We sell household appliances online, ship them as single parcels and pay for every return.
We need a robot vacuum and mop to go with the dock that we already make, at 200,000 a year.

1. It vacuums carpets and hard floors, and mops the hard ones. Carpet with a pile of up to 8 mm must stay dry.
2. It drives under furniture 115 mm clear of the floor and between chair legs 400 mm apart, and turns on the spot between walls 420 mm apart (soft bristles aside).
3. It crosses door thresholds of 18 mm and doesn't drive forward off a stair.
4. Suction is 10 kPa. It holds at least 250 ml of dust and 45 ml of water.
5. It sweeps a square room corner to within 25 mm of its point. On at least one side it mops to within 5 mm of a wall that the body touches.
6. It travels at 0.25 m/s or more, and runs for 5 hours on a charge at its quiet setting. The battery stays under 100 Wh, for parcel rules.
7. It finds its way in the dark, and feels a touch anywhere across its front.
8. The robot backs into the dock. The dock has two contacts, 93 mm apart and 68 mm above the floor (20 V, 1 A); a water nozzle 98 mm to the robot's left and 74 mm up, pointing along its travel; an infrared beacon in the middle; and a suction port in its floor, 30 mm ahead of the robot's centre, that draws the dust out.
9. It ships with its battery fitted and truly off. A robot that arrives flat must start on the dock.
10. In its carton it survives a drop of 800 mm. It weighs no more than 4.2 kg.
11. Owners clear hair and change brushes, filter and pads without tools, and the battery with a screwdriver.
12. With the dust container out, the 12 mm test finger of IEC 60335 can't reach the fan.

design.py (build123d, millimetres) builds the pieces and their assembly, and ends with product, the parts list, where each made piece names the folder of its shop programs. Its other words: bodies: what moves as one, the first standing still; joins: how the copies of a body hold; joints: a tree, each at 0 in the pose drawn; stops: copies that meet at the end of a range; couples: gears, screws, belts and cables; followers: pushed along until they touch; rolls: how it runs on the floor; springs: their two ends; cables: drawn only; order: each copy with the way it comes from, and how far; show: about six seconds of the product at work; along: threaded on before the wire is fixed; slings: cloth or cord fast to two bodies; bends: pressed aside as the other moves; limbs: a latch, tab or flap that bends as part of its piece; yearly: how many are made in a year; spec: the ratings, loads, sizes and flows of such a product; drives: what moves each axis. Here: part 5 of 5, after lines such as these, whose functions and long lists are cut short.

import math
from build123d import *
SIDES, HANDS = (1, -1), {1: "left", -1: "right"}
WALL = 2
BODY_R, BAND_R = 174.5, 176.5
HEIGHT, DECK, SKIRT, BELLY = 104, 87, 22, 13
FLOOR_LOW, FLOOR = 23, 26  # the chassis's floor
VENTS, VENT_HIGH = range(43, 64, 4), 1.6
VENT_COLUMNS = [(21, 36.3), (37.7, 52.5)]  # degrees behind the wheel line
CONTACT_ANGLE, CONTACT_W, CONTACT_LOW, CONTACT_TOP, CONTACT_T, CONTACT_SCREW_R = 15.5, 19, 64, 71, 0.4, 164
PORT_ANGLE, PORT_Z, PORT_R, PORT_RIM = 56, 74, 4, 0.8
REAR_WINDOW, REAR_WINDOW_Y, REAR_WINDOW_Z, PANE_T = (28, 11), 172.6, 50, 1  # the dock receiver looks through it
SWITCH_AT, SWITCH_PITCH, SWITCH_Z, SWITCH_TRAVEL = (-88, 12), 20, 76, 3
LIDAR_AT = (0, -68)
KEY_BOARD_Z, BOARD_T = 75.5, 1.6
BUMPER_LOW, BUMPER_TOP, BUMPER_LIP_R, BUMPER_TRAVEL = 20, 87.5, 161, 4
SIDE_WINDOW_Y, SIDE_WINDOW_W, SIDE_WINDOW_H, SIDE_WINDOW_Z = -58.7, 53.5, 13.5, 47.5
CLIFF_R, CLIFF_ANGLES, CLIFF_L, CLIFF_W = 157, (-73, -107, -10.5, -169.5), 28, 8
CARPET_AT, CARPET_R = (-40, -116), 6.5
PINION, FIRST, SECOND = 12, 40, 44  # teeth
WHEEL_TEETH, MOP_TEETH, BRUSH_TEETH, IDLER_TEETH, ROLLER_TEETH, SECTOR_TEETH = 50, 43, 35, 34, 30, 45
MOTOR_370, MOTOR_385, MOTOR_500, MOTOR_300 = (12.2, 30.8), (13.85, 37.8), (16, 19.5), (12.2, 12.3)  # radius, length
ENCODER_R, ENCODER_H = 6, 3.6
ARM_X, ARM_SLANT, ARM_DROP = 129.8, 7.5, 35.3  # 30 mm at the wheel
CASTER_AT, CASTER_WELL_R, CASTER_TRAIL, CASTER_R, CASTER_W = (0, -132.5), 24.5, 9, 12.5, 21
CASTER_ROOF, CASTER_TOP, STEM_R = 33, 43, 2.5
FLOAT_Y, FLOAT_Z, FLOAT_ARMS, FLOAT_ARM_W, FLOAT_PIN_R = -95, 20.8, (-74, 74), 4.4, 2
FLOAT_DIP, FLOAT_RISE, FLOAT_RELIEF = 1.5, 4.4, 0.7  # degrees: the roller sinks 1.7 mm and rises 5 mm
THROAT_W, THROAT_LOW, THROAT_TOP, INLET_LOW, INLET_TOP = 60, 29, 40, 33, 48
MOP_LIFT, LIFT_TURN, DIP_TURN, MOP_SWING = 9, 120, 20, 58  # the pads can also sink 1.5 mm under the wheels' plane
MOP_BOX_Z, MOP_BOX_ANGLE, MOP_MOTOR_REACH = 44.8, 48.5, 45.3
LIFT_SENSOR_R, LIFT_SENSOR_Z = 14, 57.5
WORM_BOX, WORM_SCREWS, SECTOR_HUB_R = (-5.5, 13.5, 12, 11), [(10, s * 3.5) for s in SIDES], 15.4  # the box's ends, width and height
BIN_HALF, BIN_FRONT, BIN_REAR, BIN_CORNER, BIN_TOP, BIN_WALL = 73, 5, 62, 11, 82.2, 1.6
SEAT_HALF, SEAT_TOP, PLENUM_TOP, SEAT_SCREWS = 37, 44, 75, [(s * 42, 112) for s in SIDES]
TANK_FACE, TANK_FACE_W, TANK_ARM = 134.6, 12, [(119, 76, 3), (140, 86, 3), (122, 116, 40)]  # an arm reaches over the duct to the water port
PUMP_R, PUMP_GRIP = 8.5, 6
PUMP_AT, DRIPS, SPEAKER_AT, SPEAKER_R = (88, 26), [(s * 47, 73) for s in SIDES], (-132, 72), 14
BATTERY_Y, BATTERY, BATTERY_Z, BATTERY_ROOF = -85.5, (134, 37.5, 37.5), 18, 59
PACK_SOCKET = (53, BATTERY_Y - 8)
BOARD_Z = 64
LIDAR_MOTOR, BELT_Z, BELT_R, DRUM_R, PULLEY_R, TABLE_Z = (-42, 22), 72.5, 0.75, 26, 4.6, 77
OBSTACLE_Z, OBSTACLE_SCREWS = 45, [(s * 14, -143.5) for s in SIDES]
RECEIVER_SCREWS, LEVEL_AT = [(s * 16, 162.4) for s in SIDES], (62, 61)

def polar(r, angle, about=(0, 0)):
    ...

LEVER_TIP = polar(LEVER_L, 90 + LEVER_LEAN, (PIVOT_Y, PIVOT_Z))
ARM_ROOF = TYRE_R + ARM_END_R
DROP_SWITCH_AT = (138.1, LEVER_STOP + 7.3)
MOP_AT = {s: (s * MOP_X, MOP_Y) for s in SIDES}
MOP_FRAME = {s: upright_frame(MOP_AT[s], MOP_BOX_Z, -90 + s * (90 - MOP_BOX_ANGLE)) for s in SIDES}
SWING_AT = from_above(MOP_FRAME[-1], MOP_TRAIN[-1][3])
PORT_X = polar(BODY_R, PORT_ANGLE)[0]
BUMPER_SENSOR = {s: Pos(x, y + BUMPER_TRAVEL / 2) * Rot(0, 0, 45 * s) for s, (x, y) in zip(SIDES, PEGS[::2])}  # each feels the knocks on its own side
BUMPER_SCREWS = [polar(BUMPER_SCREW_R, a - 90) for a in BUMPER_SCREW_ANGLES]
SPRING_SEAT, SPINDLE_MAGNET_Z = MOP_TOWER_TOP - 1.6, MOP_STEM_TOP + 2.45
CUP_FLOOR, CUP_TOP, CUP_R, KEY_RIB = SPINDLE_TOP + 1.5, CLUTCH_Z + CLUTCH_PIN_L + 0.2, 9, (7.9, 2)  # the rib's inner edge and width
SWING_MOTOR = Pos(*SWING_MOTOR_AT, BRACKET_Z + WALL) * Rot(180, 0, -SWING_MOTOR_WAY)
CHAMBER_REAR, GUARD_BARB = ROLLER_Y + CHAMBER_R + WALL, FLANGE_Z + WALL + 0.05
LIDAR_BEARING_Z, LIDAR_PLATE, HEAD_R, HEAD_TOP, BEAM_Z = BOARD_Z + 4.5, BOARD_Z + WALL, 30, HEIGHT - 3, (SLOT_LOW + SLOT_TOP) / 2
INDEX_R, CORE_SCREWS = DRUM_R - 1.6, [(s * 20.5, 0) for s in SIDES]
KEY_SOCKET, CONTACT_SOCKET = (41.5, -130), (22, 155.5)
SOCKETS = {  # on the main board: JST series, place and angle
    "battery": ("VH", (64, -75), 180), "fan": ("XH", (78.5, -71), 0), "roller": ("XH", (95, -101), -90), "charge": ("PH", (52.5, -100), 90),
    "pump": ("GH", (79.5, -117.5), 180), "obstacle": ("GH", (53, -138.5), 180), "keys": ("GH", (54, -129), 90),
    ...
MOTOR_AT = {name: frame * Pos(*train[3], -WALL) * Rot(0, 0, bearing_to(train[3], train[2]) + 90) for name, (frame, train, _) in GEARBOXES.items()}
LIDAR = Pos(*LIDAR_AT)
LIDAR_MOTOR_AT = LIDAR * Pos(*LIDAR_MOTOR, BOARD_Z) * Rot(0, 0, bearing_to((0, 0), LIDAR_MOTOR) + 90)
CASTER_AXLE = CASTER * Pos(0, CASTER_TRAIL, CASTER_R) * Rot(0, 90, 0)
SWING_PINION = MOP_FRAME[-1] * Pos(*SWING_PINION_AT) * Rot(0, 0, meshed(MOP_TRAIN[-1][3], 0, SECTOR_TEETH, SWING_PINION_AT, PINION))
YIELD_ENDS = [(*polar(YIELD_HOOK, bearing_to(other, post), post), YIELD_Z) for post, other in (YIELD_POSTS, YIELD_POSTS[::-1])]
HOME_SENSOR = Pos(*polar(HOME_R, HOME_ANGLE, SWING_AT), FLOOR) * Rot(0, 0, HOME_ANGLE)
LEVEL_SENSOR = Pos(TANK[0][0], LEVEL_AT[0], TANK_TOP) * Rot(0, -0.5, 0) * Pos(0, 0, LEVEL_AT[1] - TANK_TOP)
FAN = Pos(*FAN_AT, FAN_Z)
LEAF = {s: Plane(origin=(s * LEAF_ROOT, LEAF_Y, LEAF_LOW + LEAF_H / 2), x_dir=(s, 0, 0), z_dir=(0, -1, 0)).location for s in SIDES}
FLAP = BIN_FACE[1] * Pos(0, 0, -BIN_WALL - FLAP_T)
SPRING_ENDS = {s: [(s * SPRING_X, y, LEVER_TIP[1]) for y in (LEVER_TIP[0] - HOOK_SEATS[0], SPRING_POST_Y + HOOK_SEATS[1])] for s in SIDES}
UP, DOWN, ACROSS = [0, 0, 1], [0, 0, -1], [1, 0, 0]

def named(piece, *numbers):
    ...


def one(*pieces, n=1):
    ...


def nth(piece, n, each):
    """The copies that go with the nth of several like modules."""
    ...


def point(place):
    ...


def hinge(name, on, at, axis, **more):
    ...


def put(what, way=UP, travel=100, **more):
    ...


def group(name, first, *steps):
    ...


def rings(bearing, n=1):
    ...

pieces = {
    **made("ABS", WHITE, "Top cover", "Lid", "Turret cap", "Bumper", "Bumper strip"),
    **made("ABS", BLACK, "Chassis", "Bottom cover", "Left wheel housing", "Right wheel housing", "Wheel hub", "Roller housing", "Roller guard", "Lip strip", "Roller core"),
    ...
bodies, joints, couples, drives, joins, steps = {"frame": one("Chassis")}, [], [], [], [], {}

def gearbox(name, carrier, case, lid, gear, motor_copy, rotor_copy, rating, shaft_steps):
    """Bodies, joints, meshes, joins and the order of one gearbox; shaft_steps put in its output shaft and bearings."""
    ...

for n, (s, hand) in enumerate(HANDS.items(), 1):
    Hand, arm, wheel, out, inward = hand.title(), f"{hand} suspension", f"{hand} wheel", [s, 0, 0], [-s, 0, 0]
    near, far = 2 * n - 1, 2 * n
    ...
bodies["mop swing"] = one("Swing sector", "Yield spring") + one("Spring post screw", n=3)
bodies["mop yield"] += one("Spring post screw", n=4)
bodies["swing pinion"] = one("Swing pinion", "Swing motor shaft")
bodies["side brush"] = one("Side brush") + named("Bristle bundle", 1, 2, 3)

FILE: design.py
bodies["roller float"] = one("Roller housing", "Bellows", "Roller guard", "Guard lip", "Lip strip", "Roller cap", "Drive bearing outer ring", "Idle bearing outer ring") + nth("Lip screw", 1, 4) + nth("Roller case screw", 1, 2)
bodies["roller"] = one("Roller core", "Roller sleeve", "Drive plug", "Idle plug", "Drive bearing inner ring", "Idle bearing inner ring") + named("Bristle row", 1, 2)
bodies["caster swivel"] = one("Caster fork", "Caster stem", "Caster pin", "Caster O-ring", "Caster washer")
bodies["caster wheel"] = one("Caster wheel")
bodies["lidar"] = one("Lidar turntable", "Lidar hood", "Lidar ranging core", "Lidar bearing outer ring") + named("Lidar hood screw", 1, 2)
bodies["lidar rotor"] = one("Lidar rotor", "Lidar pulley")
bodies["fan"] = one("Impeller")
bodies["bumper"] = one("Bumper", "Bumper strip", "Front window", "Side window") + nth("Bumper screw", 1, len(BUMPER_SCREWS))
bodies["lid"] = one("Lid") + nth("Lid magnet", 1, 4)
bodies["bin"] = one("Bin", "Bin cover", "Cover gasket", "Inlet flap", "Inlet gasket", "Filter") + nth("Filter gasket", 1, 2)
bodies["power switch"] = one("Power slider")
joints += [
    hinge("swing pinion", "frame", point(SWING_PINION), UP),
    hinge("roller float", "frame", (0, FLOAT_Y, FLOAT_Z), ACROSS, range=[-FLOAT_DIP, FLOAT_RISE], lifted=True, holds_by="load"),  # the roller lies on the floor
    hinge("caster swivel", "frame", (*CASTER_AT, CASTER_ROOF), UP),
    hinge("caster wheel", "caster swivel", point(CASTER_AXLE), ACROSS),
    hinge("lidar", "frame", (*LIDAR_AT, BELT_Z), UP),
    hinge("lidar rotor", "frame", point(LIDAR_MOTOR_AT), UP),
    hinge("fan", "frame", point(FAN), UP),
    {"name": "bumper", "type": "slide", "on": "frame", "moves": "bumper", "at": [0, -BODY_R, FLOOR], "axis": [0, 1, 0], "range": [0, BUMPER_TRAVEL]},  # it also floats 2 to each side, and yaws
    {"name": "lid", "type": "slide", "on": "frame", "moves": "lid", "at": [0, 30, DECK], "axis": UP, "range": [0, 120], "loose": True},  # four pairs of magnets hold it
    {"name": "bin", "type": "slide", "on": "frame", "moves": "bin", "at": [0, 30, BIN_TOP], "axis": UP, "range": [0, 70], "comes_out": True, "holds_by": "hand", "after": {"lid": 120}},  # its gaskets and the lid keep it in
    {"name": "power switch", "type": "slide", "on": "frame", "moves": "power switch", "at": [*SWITCH_AT, SWITCH_Z], "axis": [0, 1, 0], "range": [0, SWITCH_TRAVEL], "holds_by": one("Power slider", "Power switch")},
]

order = gearbox("side brush", "frame", *one("Side brush case", "Side brush lid", "Side brush gear", "Side brush motor", "Side brush rotor"), (0.05, 0.15, 200),
                ([put("Side brush gear-1", DOWN)], [group("side brush lid", "Side brush lid-1", put("Side brush bush-1"))]))
steps["side brush"] = group("side brush drive", "Side brush case-1", *order[:-2], put("@side brush lid", DOWN), order[-1])
steps["roller"] = group("roller drive", "Roller gear case-1", put(rings("Drive"), ACROSS), *gearbox(
    "roller", "roller float", *one("Roller gear case", "Roller gear lid", "Roller gear", "Roller motor", "Roller rotor"), (0.08, 0.25, 1200), ([put("Roller gear-1", ACROSS)], [])))
couples += [
    {"follows": "swing pinion", "drive": "mop swing", "ratio": -SECTOR_TEETH / PINION, "between": one("Swing pinion", "Swing sector")},
    {"follows": "lidar rotor", "drive": "lidar", "between": one("Lidar pulley", "Lidar turntable"), "belt": "Lidar belt-1"},
]
drives += [
    {"joint": "mop swing", "by": one("Swing motor", "Swing motor shaft"), "rated": 0.2, "peak": 0.4, "speed": 120},  # its worm holds against the mop's torque with the power off
    {"joint": "lidar", "by": one("Lidar motor", "Lidar rotor"), "rated": 0.004, "peak": 0.01, "speed": 1800},
    {"joint": "fan", "by": one("Suction fan", "Impeller"), "rated": 0.007, "peak": 0.012, "speed": 6 * 42000},
]
joins += [[*one(a, b), how] for a, b, how in (
    ("Front window", "Bumper", "weld"), ("Side window", "Bumper", "weld"), ("Rear window", "Top cover", "glue"), ("Fill valve", "Water tank", "snap"), ("Level sensor", "Water tank", "glue"), ("Swing sensor", "Chassis", "glue"), ("Carpet sensor", "Chassis", "glue"), ("Speaker", "Chassis", "glue"),
    ("Water pump", "Pump sleeve", "press"), ("Pump sleeve", "Chassis", "press"), ("Battery socket", "Chassis", "glue"), ("Swing post", "Chassis", "press"), ("Battery foam", "Chassis", "glue"), ("Battery liner", "Battery plate", "glue"), ("Exhaust foam", "Exhaust duct", "glue"), ("Water tank", "Tank lid", "weld"), ("Swing pinion", "Swing motor shaft", "press"),
    ("Caster stem", "Caster fork", "press"), ("Caster O-ring", "Caster stem", "press"), ("Caster pin", "Caster fork", "press"), ("Side brush bush", "Side brush lid", "press"), ("Side brush", "Side brush gear", "snap"),
    ("Roller guard", "Roller housing", "snap"), ("Bellows", "Roller housing", "snap"), ("Roller sleeve", "Roller core", "overmould"), ("Drive plug", "Roller core", "glue"), ("Idle plug", "Roller core", "glue"),
    ("Drive bearing outer ring", "Roller gear case", "press"), ("Drive bearing inner ring", "Roller gear", "press"), ("Idle bearing outer ring", "Roller cap", "press"), ("Idle bearing inner ring", "Idle plug", "press"),
    ("Bin cover", "Bin", "snap"), ("Inlet flap", "Bin", "glue"), ("Inlet gasket", "Bin", "glue"), ("Cover gasket", "Bin cover", "glue"),
    ("Plenum gasket", "Chassis", "glue"), ("Floor gasket", "Chassis", "glue"), ("Fan gasket", "Fan seat", "glue"),
    ("Lidar bearing inner ring", "Lidar base", "glue"), ("Lidar bearing outer ring", "Lidar turntable", "glue"), ("Lidar pulley", "Lidar rotor", "glue"),
    ("Suction hose", "Water tank", "press"), ("Suction hose", "Water pump", "press"),
    *((f"{hand.title()} drip hose", other, "press") for hand in HANDS.values() for other in ("Water pump", "Chassis")),
    ("Lidar power coil", "Lidar base", "glue"), ("Lidar speed sensor", "Lidar base", "glue"))]
joins += [[copy, f"{other}-1", how] for piece, count, other, how in (
    ("Lid magnet", 4, "Lid", "glue"), ("Cover magnet", 4, "Top cover", "glue"), ("Drop sensor", 4, "Chassis", "glue"), ("Bumper sensor", 2, "Chassis", "glue"), ("Charging contact", 2, "Contact board", "solder"),
    ("Filter gasket", 2, "Bin", "glue"), ("Bristle bundle", 3, "Side brush", "overmould"), ("Bristle row", 2, "Roller sleeve", "glue")) for copy in nth(piece, 1, count)]

order = [
    {"put": one("Chassis")},
    put(nth("Drop sensor", 1, 4) + nth("Bumper sensor", 1, 2) + one("Carpet sensor", "Speaker", "Pump sleeve", "Swing post", "Swing sensor", "Battery socket")), put("Water pump-1"),
    put(nth("Bumper spring", 1, 2), [0, -1, 0]), put(nth("Leaf screw", 1, 2), [0, -1, 0]),
    group("caster", "Caster fork-1", put("Caster stem-1", DOWN), put("Caster wheel-1", DOWN), put("Caster pin-1", ACROSS), put("Caster washer-1"), put("Caster O-ring-1")),
    put("@caster", DOWN),
    group("roller module", "Roller housing-1", put("Bellows-1", [0, 1, 0]),
          group("roller", "Roller core-1", {"put": one("Roller sleeve"), "in_place": "poured"}, {"put": named("Bristle row", 1, 2), "in_place": "wound"},  # the sleeve is injected over the core
                put("Drive plug-1", ACROSS), put("Idle plug-1", [-1, 0, 0]), put(rings("Idle"), [-1, 0, 0]), put("Roller cap-1", [-1, 0, 0])),
          put("@roller", DOWN), steps["roller"], put("@roller drive", ACROSS), put(nth("Roller case screw", 1, 2), ACROSS)),
    {"put": ["@roller module"], "path": [[0, -4, 0], [0, 0, -100]]},  # the last move buttons the bellows into the well
    steps["left wheel"], put("@left wheel"), steps["right wheel"], put("@right wheel"),
    put(one("Left wheel housing", "Right wheel housing")), put(nth("Wheel housing screw", 1, 6)),
    *(put(one("Wheel switch", "Wheel switch lever", n=n)) for n in (1, 2)),
    *(put(f"Suspension spring-{n}", [-s, 0, 0], 10, turn={"at": [0, *LEVER_TIP], "axis": ACROSS, "angle": 20}) for n, s in enumerate(SIDES, 1)), put(nth("Spring post screw", 1, 2)),
    steps["side brush"], put("@side brush drive"), put(nth("Side brush screw", 1, 3)),
    put("Plenum gasket-1", [0, 1, 0], 10), put("Floor gasket-1"), put("Fan seat-1"), put(nth("Duct screw", 1, 2)), put("Fan gasket-1"), put(one("Suction fan", "Impeller")), put(nth("Fan screw", 1, 3)),
    put("Dock receiver-1"), put(nth("Receiver screw", 1, 2)),
    group("exhaust", "Exhaust duct-1", put("Exhaust foam-1", DOWN)), put("@exhaust"), put(nth("Duct screw", 2, 2)),
    steps["left mop"], put("@left mop"), put(nth("Mop case screw", 1, 3)), steps["right mop"], put("@right mop"), put("Swing sector-1"),
    group("swing drive", "Swing bracket-1", put(one("Swing motor", "Swing motor shaft")), put(nth("Swing motor screw", 1, 2), DOWN), put("Swing pinion-1", DOWN)),
    put("@swing drive"), put(nth("Bracket screw", 1, 2)), put("Yield spring-1"), put(nth("Spring post screw", 2, 2)),
    group("tank", "Water tank-1", put("Fill valve-1", [0, 1, 0], 20), put("Level sensor-1", [-1, 0, 0], 20), {"put": one("Suction hose"), "in_place": "threaded"}, put("Tank lid-1")),
    put("@tank"), put(nth("Tank screw", 1, 2), DOWN),
    {"put": one("Left drip hose", "Right drip hose"), "in_place": "threaded"},
    put(one("Obstacle sensor", "Wall sensor")), put(nth("Sensor screw", 1, 3)),
    group("lidar", "Lidar base-1", put(one("Lidar motor", "Lidar rotor"), DOWN), put(nth("Lidar motor screw", 1, 2)), put(one("Lidar power coil", "Lidar speed sensor", "Lidar pulley")), put(rings("Lidar")),
          put("Lidar turntable-1"), put("Lidar ranging core-1"), put("Lidar hood-1"), put(nth("Lidar hood screw", 1, 2)), {"put": one("Lidar belt"), "in_place": "wound"}),  # the belt is stretched on
    put("@lidar"), put(nth("Lidar screw", 1, 4)), put("Main board-1"), put(nth("Board screw", 1, 4)),
    group("top", "Top cover-1", put(nth("Cover magnet", 1, 4)), put(one("Turret cap", "Key strip"), DOWN), put(one("Key board", "Contact board"), DOWN), put(one("Power switch", "Power slider"), DOWN),
          *(put(f"Charging contact-{n}", [*polar(1, 90 - s * CONTACT_ANGLE), 0], 30) for n, s in enumerate(SIDES, 1)), put(nth("Deck screw", 1, 9), DOWN), put("Rear window-1", [0, 1, 0], 20)),
    put("@top"), put(nth("Top cover screw", 1, 6), DOWN),  # its three leads are plugged in while it is held above the chassis
    group("bumper", "Bumper-1", put("Front window-1", [0, 1, 0], 20), put("Side window-1", ACROSS, 20)),
    put("@bumper", [0, -1, 0], 200), put("Bumper strip-1", DOWN), put(nth("Bumper screw", 1, len(BUMPER_SCREWS)), DOWN),
    put("Battery foam-1", DOWN), put("Battery-1", DOWN), group("plate", "Battery plate-1", put("Battery liner-1")), put("@plate", DOWN), put(nth("Battery plate screw", 1, 4), DOWN),
    put("Bottom cover-1", DOWN), put(nth("Bottom cover screw", 1, 6), DOWN),
    group("guard", "Roller guard-1", put("Guard lip-1", DOWN), put("Lip strip-1", DOWN), put(nth("Lip screw", 1, 4), DOWN)), put("@guard", DOWN),
    group("side brush", nth("Bristle bundle", 1, 3), {"put": one("Side brush"), "in_place": "poured"}), put("@side brush", DOWN),  # injected over the bundles
    steps["left mop lift"], put("@left mop disc", DOWN), steps["right mop lift"], put("@right mop disc", DOWN),
    group("bin", "Bin-1", put("Inlet flap-1", [0, 1, 0], 10), put("Inlet gasket-1", [0, -1, 0]), put("Filter gasket-1", [0, 1, 0]), put("Filter gasket-2"), put("Filter-1"),
          group("bin cover", "Bin cover-1", put("Cover gasket-1", DOWN)), put("@bin cover")), put("@bin"),
    group("lid", "Lid-1", put(nth("Lid magnet", 1, 4), DOWN)), put("@lid"),
]

TERMINALS = {
    "battery": (PACK_SOCKET[0] + 9.25, PACK_SOCKET[1], BATTERY_ROOF + 2),
    "switch": (SWITCH_AT[0], SWITCH_AT[1], SWITCH_Z - 4),
    "charge": (*CONTACT_SOCKET, CONTACT_TOP + BOARD_T + 2),
    "keys": (*KEY_SOCKET, KEY_BOARD_Z + BOARD_T + 2),
    "fan": point(FAN * Pos(6, -20, 22)),
    "roller": point(MOTOR_AT["roller"] * Pos(0, 0, -MOTOR_385[1] - 1)),
    "side brush": point(MOTOR_AT["side brush"] * Pos(0, MOTOR_500[0] - 3.5, -MOTOR_500[1] - 1.2)),
    "swing": point(SWING_MOTOR * Pos(WORM_BOX[1] + 18, 0, -WORM_BOX[3] + 1)),
    "home": point(HOME_SENSOR * Pos(0, -2, 0.9)),
    "level": point(LEVEL_SENSOR * Pos(-1.6, 0, 10)),
    "dock": (0, RECEIVER_SCREWS[0][1] + 2, 2 * REAR_WINDOW_Z - SEAT_TOP),
    "pump": (PUMP_AT[0], PUMP_AT[1] - PUMP_R, FLOOR + PUMP_GRIP + 3),
    "lidar motor": point(LIDAR_MOTOR_AT * Pos(0, MOTOR_300[0] - 3.5, -MOTOR_300[1] - 1.6)),
    "lidar coil": point(LIDAR * Pos(3.2, 0, LIDAR_PLATE + 2.5)),
    "lidar speed": point(LIDAR * Pos(0, INDEX_R + 3, LIDAR_PLATE + 0.8)),
    "obstacle": (25, -153, OBSTACLE_Z + 22),
    "wall": (*polar(162, 194), SIDE_WINDOW_Z + 6),
    "carpet": (*CARPET_AT, FLOOR + 3),
    "speaker": (*SPEAKER_AT, FLOOR + 5),
}
for s, hand in HANDS.items():
    TERMINALS |= {
        f"{hand} wheel": point(MOTOR_AT[f"{hand} wheel"] * Pos(0, 0, -MOTOR_370[1] - ENCODER_H)),
        f"{hand} wheel switch": (s * DROP_SWITCH_AT[0], DROP_SWITCH_AT[1] + 5, ARM_ROOF + WALL + 2.9),
        f"{hand} mop": (-s * SWING_AT[0], SWING_AT[1] - ENCODER_R, MOP_BOX_Z + WALL + MOTOR_370[1] + 1),
        f"{hand} lift": point(MOP_FRAME[s] * Pos(-LIFT_SENSOR_R, 0, MOP_BOX_Z - LIFT_SENSOR_Z - 4)),
        f"{hand} bumper": point(BUMPER_SENSOR[s] * Pos(0, 5.7, FLOOR + 9)),
        f"{hand} front drop": (*polar(CLIFF_R, CLIFF_ANGLES[s < 0]), FLOOR + 1.6),
        f"{hand} side drop": (*polar(CLIFF_R, CLIFF_ANGLES[2 + (s < 0)]), FLOOR + 1.6),
    }
CARRIERS = {"roller": "roller float", "left wheel": "left suspension", "right wheel": "right suspension", "right mop": "mop yield", "right lift": "mop yield"}


JST = {"VH": (3.96, 0, 4.3), "XH": (2.5, 0.52, 0), "PH": (2, -1, 0), "GH": (1.25, -1.95, 0)}  # pitch, and how far the row of pins lies off the socket's middle and over the board
PINS = {  # supply and return of each lead, in pitches from the socket's middle; the rest take the two pins of their sockets
    "battery": (-1, 1), "fan": (-1.5, -0.5), "keys": (-2, 2), "swing": (-3, -2), "home": (-1, 0), "level": (-1, 0), "dock": (-1.5, -0.5), "obstacle": (-1.5, -0.5), "wall": (-1, 0), "carpet": (-1, 0),
    "lidar motor": (-2.5, -1.5), "lidar coil": (-2.5, -0.5), "lidar speed": (0.5, -0.5),
    **{f"{hand} {name}": pins for hand in HANDS.values() for name, pins in (
        ("wheel", (-3, -2)), ("wheel switch", (3, 0)), ("mop", (-2.5, -1.5)), ("bumper", (-1, 0)), ("front drop", (-1, 0)), ("side drop", (-1, 0)))},
}


def pins_of(name, socket):
    series, at, angle = SOCKETS[socket]
    pitch, row, high = JST[series]
    return [Vector(*polar(row, angle + 90, polar(k * pitch, angle, at)), BOARD_Z + BOARD_T + high) for k in PINS.get(name, (-0.5, 0.5))]


def lead(name, d, socket, *corners):
    """A pair of wires from a terminal round the corners, in bends of 3.6 d, and into a socket; a last corner that is one number is a height over it."""
    pins = pins_of(name, socket) if socket else []
    end = [tuple((pins[0] + pins[1]) / 2)] if socket else []
    last = corners[-1] if isinstance(corners[-1], tuple) else (*end[0][:2], corners[-1])
    way, carrier = [Vector(*at) for at in (TERMINALS[name], *corners[:-1], last, *end)], CARRIERS.get(name, "frame")
    headings = [(b - a).normalized() for a, b in zip(way, way[1:])]
    aside = headings[0].cross(headings[1]).normalized() * d / 2
    stations = [(way[0], headings[0], aside)]
    for corner, come, go in zip(way[1:], headings, headings[1:]):
        reach, before = 3.6 * d * math.tan(math.radians(come.get_angle(go)) / 2), aside
        aside = before.rotate(Axis((0, 0, 0), come.cross(go)), come.get_angle(go))
        stations += [(corner - come * reach, come, before), (corner + go * reach, go, aside)]
    ends = (pins[0] - pins[1]) / 2 if socket else aside
    hand = math.copysign(1, ends.dot(aside))  # so that the wires don't cross
    stations.append((way[-1], headings[-1], ends * hand))
    if socket and carrier != "frame":
        del stations[1]  # the first bend is the slack for the joint
    through = lambda s: [[carrier if k == 0 or not socket else "frame", [round(v, 2) for v in at + aside * s], [round(v, 4) for v in heading]] for k, (at, heading, aside) in enumerate(stations)]
    return [{"d": d, "finish": finish, "through": through(s * hand)} for s, finish in zip(SIDES, ("#c0281e plastic", "black rubber"))]


# Rails: the battery gives 14.4 V through a 10 A plug, a 10 A fuse and a transistor that the slide switch turns on: 6.6 A with every
# drive at its rating, 10 A with all of them stalled. The dock's 20 V, 1 A charges it through the contact board. From the battery or the
# dock, whichever is higher, come 5 V, 2 A (TPS5430) and from that 3.3 V, 0.5 A (AMS1117): a flat robot starts on its dock.
# On 14.4 V, a DRV8870 each, with current feedback and limit: both wheels (0.77 A), both mops (1.1 A), the roller (3 A) and the swing (0.33 A);
# also the side brush (AO3400A, 0.4 A) and the fan (its own driver, 2.8 A). On 5 V: pump and lidar motor (an AO3400A each), lidar coil,
# obstacle sensor and speaker (PAM8302). On 3.3 V, to the controller's inputs: encoders, wheel switches, lift, swing, level, bumper, drop,
# wall and carpet sensors, dock receiver, lidar speed and keys. The slide switch cuts all drives; the pause key and the wheel switches stop
# them. The pump runs only while the right mop is under its nozzle; the dock stops filling when the level sensor reads full.
# The leads of the top cover (charge, switch, keys) each lie in a service loop of 120 or more.
cables = [
    *lead("battery", 2, "battery", (76, -93.5, 61), (76, -42, 54), (64, -42, 69.9)),
    *lead("fan", 1.6, "fan", (34, 95, 77), (86, 51, 78), (81, 6, 78), (62, -54, 78), (64, -63, 82), 80),
    *lead("charge", 1.2, "charge", (22, 137, 74.6), (79, 54, 75), (83, 15, 75), (76, -6, 76), (28, -6, 58), (-22, -10, 52), (-22, -24, 52), (34, -24, 58), (44, -50, 77), 79),
    *lead("switch", 1, "switch", (-88, 12, 62), (-84, -8, 58), (-30, -12, 60), (-30, -26, 60), (-76, -30, 62), 73.5),
    *lead("keys", 1, "keys", (62, -130, 79.1), (100, -112, 78), (134, -76, 60), (126, -70, 60), (104, -98, 77), (70, -120, 77), 77),
    *lead("roller", 1.4, "roller", (38, -28, 71), 77.5),
    *lead("side brush", 1, "side brush", (-85, -129, 62.6), (-86, -128, 76), 76.5),
    *lead("swing", 1.2, "swing", (-144.7, 70, 77), (-92, 44, 76), (-80.7, 28, 75.7), (-80.7, -4, 75.7), (-72, -50, 75), 74),
    *lead("home", 1, "swing", (-74, 64, 27.2), (-80, 52, 27.2), (-79.5, 22, 30), (-80.7, 18, 74), (-80.7, -20, 74), 73),
    *lead("level", 1, "level", (113.5, 62, 78), (87.3, 20, 78), (87.3, -8, 76), (44, -70, 74.5), 74),
    *lead("dock", 1, "dock", (0, 164.4, 68), (-28, 142, 68), (-34, 95, 77), (-82, 51, 77.5), (-81, 6, 77.5), (-60, -56, 77.5), (-46, -100, 76), 74),
    *lead("pump", 1, "pump", (97, 3, 71), (100, -29, 73), 73.5),
    *lead("lidar motor", 1, "lidar", (-48, -60, 50), (-51, -64, 74), 74),
    *lead("lidar coil", 1, "lidar", (-3, -69, 62), (-48, -64, 62), (-53, -66, 74), 74),
    *lead("lidar speed", 1, "lidar", (-15, -37, 75), 75),
    *lead("obstacle", 1.2, "obstacle", (48, -140, 74), 74.5),
    *lead("wall", 1, "wall", (-132, -85, 73), 73.5),
    *lead("carpet", 1, "carpet", (-45, -144, 39), (-46, -145, 73), 73.5),
    *lead("speaker", 1, "speaker", (-132, 72, 40), (-152, 52, 48), (-150, 44, 78), (-126, 44, 78), 78),
    *lead("left wheel", 1.2, "left wheel", (88, -48.1, 42.1), (87, -49, 76), 76.5),
    *lead("left wheel switch", 1, "left wheel", (145, -27, 79), 79),
    *lead("left mop", 1.2, "left mop", (91, 34, 78.6), 76.5),
    *lead("left lift", 1, None, (72, 112, 71), (90, 82, 78.6), (94, 67.7, 78.6)),
    *lead("left bumper", 1, "left bumper", (69, -138.5, 73), 73.5),
    *lead("left front drop", 1, "left front drop", (46, -150, 73), 73.5),
    *lead("left side drop", 1, "left side drop", (150, -59, 74), 74),
    *lead("right wheel", 1.2, "right wheel", (-88, -48.1, 42.1), (-88, -49, 76), 76.5),
    *lead("right wheel switch", 1, "right wheel", (-145, -28, 79), 79),
    *lead("right mop", 1.2, "right mop", (-85, 30, 78.6), (-72, -29, 76), 76.5),
    *lead("right lift", 1, None, (-72, 112, 71), (-90, 82, 78.6), (-94, 67.7, 78.6)),
    *lead("right bumper", 1, "right bumper", (-69, -138.5, 73), 73.5),
    *lead("right front drop", 1, "right front drop", (-46, -150, 73), 73.5),
    *lead("right side drop", 1, "right side drop", (-152, -32, 73), (-144, -71, 74), 74),
]

product = {
    "name": "Robot vacuum and mop",
    "yearly": 200000,
    "pieces": pieces,
    "bodies": bodies,
    "joins": joins,
    "joints": joints,
    "couples": couples,
    "drives": drives,
    "stops": [
        *({"joint": f"{hand} suspension", "at": at, "between": [copy, f"{hand.title()} wheel housing-1"]} for n, hand in enumerate(HANDS.values(), 1) for at, copy in ((0, f"Wheel arm-{n}"), (ARM_DROP, f"{hand.title()} arm cover-1"))),
        *({"joint": "bumper", "at": at, "between": one("Bumper strip", "Chassis")} for at in (0, BUMPER_TRAVEL)),
        *({"joint": f"{hand} mop lift", "at": at, "between": [f"Cross pin-{n}", f"{hand.title()} mop gear-1"]} for n, (s, hand) in enumerate(HANDS.items(), 1) for at in (-s * DIP_TURN, s * LIFT_TURN)),
        {"joint": "mop yield", "at": 0, "between": one("Right mop case", "Swing sector")},
        {"joint": "roller float", "at": -FLOAT_DIP, "between": one("Roller housing", "Bottom cover")},
        {"joint": "roller float", "at": FLOAT_RISE, "between": one("Roller housing", "Chassis")},
    ],
    "followers": [{"joint": f"{hand} mop seat", "between": one("Spring seat", "Mop spindle", n=n), "toward": -1} for n, hand in enumerate(HANDS.values(), 1)],
    "limbs": [{"name": "inlet flap", "of": "Inlet flap-1", "box": [[-THROAT_W, FLOOR, -1], [THROAT_W, INLET_TOP + 1, 2]], "at": point(FLAP * Pos(0, INLET_TOP + 1)), "axis": ACROSS, "range": [0, 60]}],
    "slings": [["Bellows-1", "roller float", "frame"]],
    "springs": [
        {"copy": "Yield spring-1", "from": ["mop swing", YIELD_ENDS[0]], "to": ["mop yield", YIELD_ENDS[1]]},
        *({"copy": f"Suspension spring-{n}", "from": [f"{hand} suspension", SPRING_ENDS[s][0]], "to": ["frame", SPRING_ENDS[s][1]]} for n, (s, hand) in enumerate(HANDS.items(), 1)),
        *({"copy": f"Mop spring-{n}", "from": [f"{hand} mop seat", [*MOP_AT[s], CUP_FLOOR]], "to": ["frame" if s > 0 else "mop yield", [*MOP_AT[s], SPRING_SEAT]]} for n, (s, hand) in enumerate(HANDS.items(), 1)),
        *({"copy": f"Bumper spring-{n}", "from": ["frame", point(LEAF[s])], "to": ["bumper", point(LEAF[s] * Pos(37.8, 0, 4.7))]} for n, s in enumerate(SIDES, 1)),
    ],
    "bends": [[f"Wheel switch lever-{n}", f"{hand.title()} arm cover-1"] for n, hand in enumerate(HANDS.values(), 1)] + [[bundle, other] for bundle in nth("Bristle bundle", 1, 3) for other in one("Roller guard", "Roller sleeve")],
    "rolls": {"along": [0, -1, 0], "wheels": [["left wheel", "Tyre-1"], ["right wheel", "Tyre-2"], ["caster wheel", "Caster wheel-1"]]},
    "cables": cables,
    "order": order,
    "show": [
        {"move": {"roll": 150, "lidar": 720, "fan": 1440, "roller": 720, "side brush": -480, "left mop": -360, "right mop": 360}, "seconds": 2, "steady": True},
        {"move": {"roll": 260, "lidar": 1260, "fan": 2520, "roller": 1260, "side brush": -840, "left mop": -630, "right mop": 630, "mop swing": MOP_SWING}, "seconds": 1.5, "steady": True},
        {"move": {"roll": 330, "lidar": 1620, "fan": 3240, "roller": 1620, "side brush": -1080, "left mop": -810, "right mop": 810, "mop swing": 0}, "seconds": 1, "steady": True},
        {"move": {"lidar": 1800, "bumper": BUMPER_TRAVEL}, "seconds": 0.5},
        {"move": {"roll": 230, "lidar": 2160, "bumper": 0, "left mop": -810 + LIFT_TURN, "right mop": 810 - LIFT_TURN, "left mop lift": LIFT_TURN, "right mop lift": -LIFT_TURN}, "seconds": 1.2},
    ],
    "spec": {"size": [2 * BAND_R, None, HEIGHT], "grams": 3700, "volts": 14.4, "watts": 14, "run_hours": 5, "flows": [  # watts and hours with the fan at its quiet setting
        {"of": "air", "bar": 0.1, "in": [0, CHAMBER_REAR - 1, (THROAT_LOW + THROAT_TOP) / 2], "out": [*polar(BODY_R - 1.5, sum(VENT_COLUMNS[1]) / 2), VENTS[2]], "open": {"inlet flap": 60}},
        {"of": "water", "bar": 0.2, "in": [PORT_X, TANK_FACE, PORT_Z], "out": [*DRIPS[0], FLOOR_LOW + 1]}]},
}
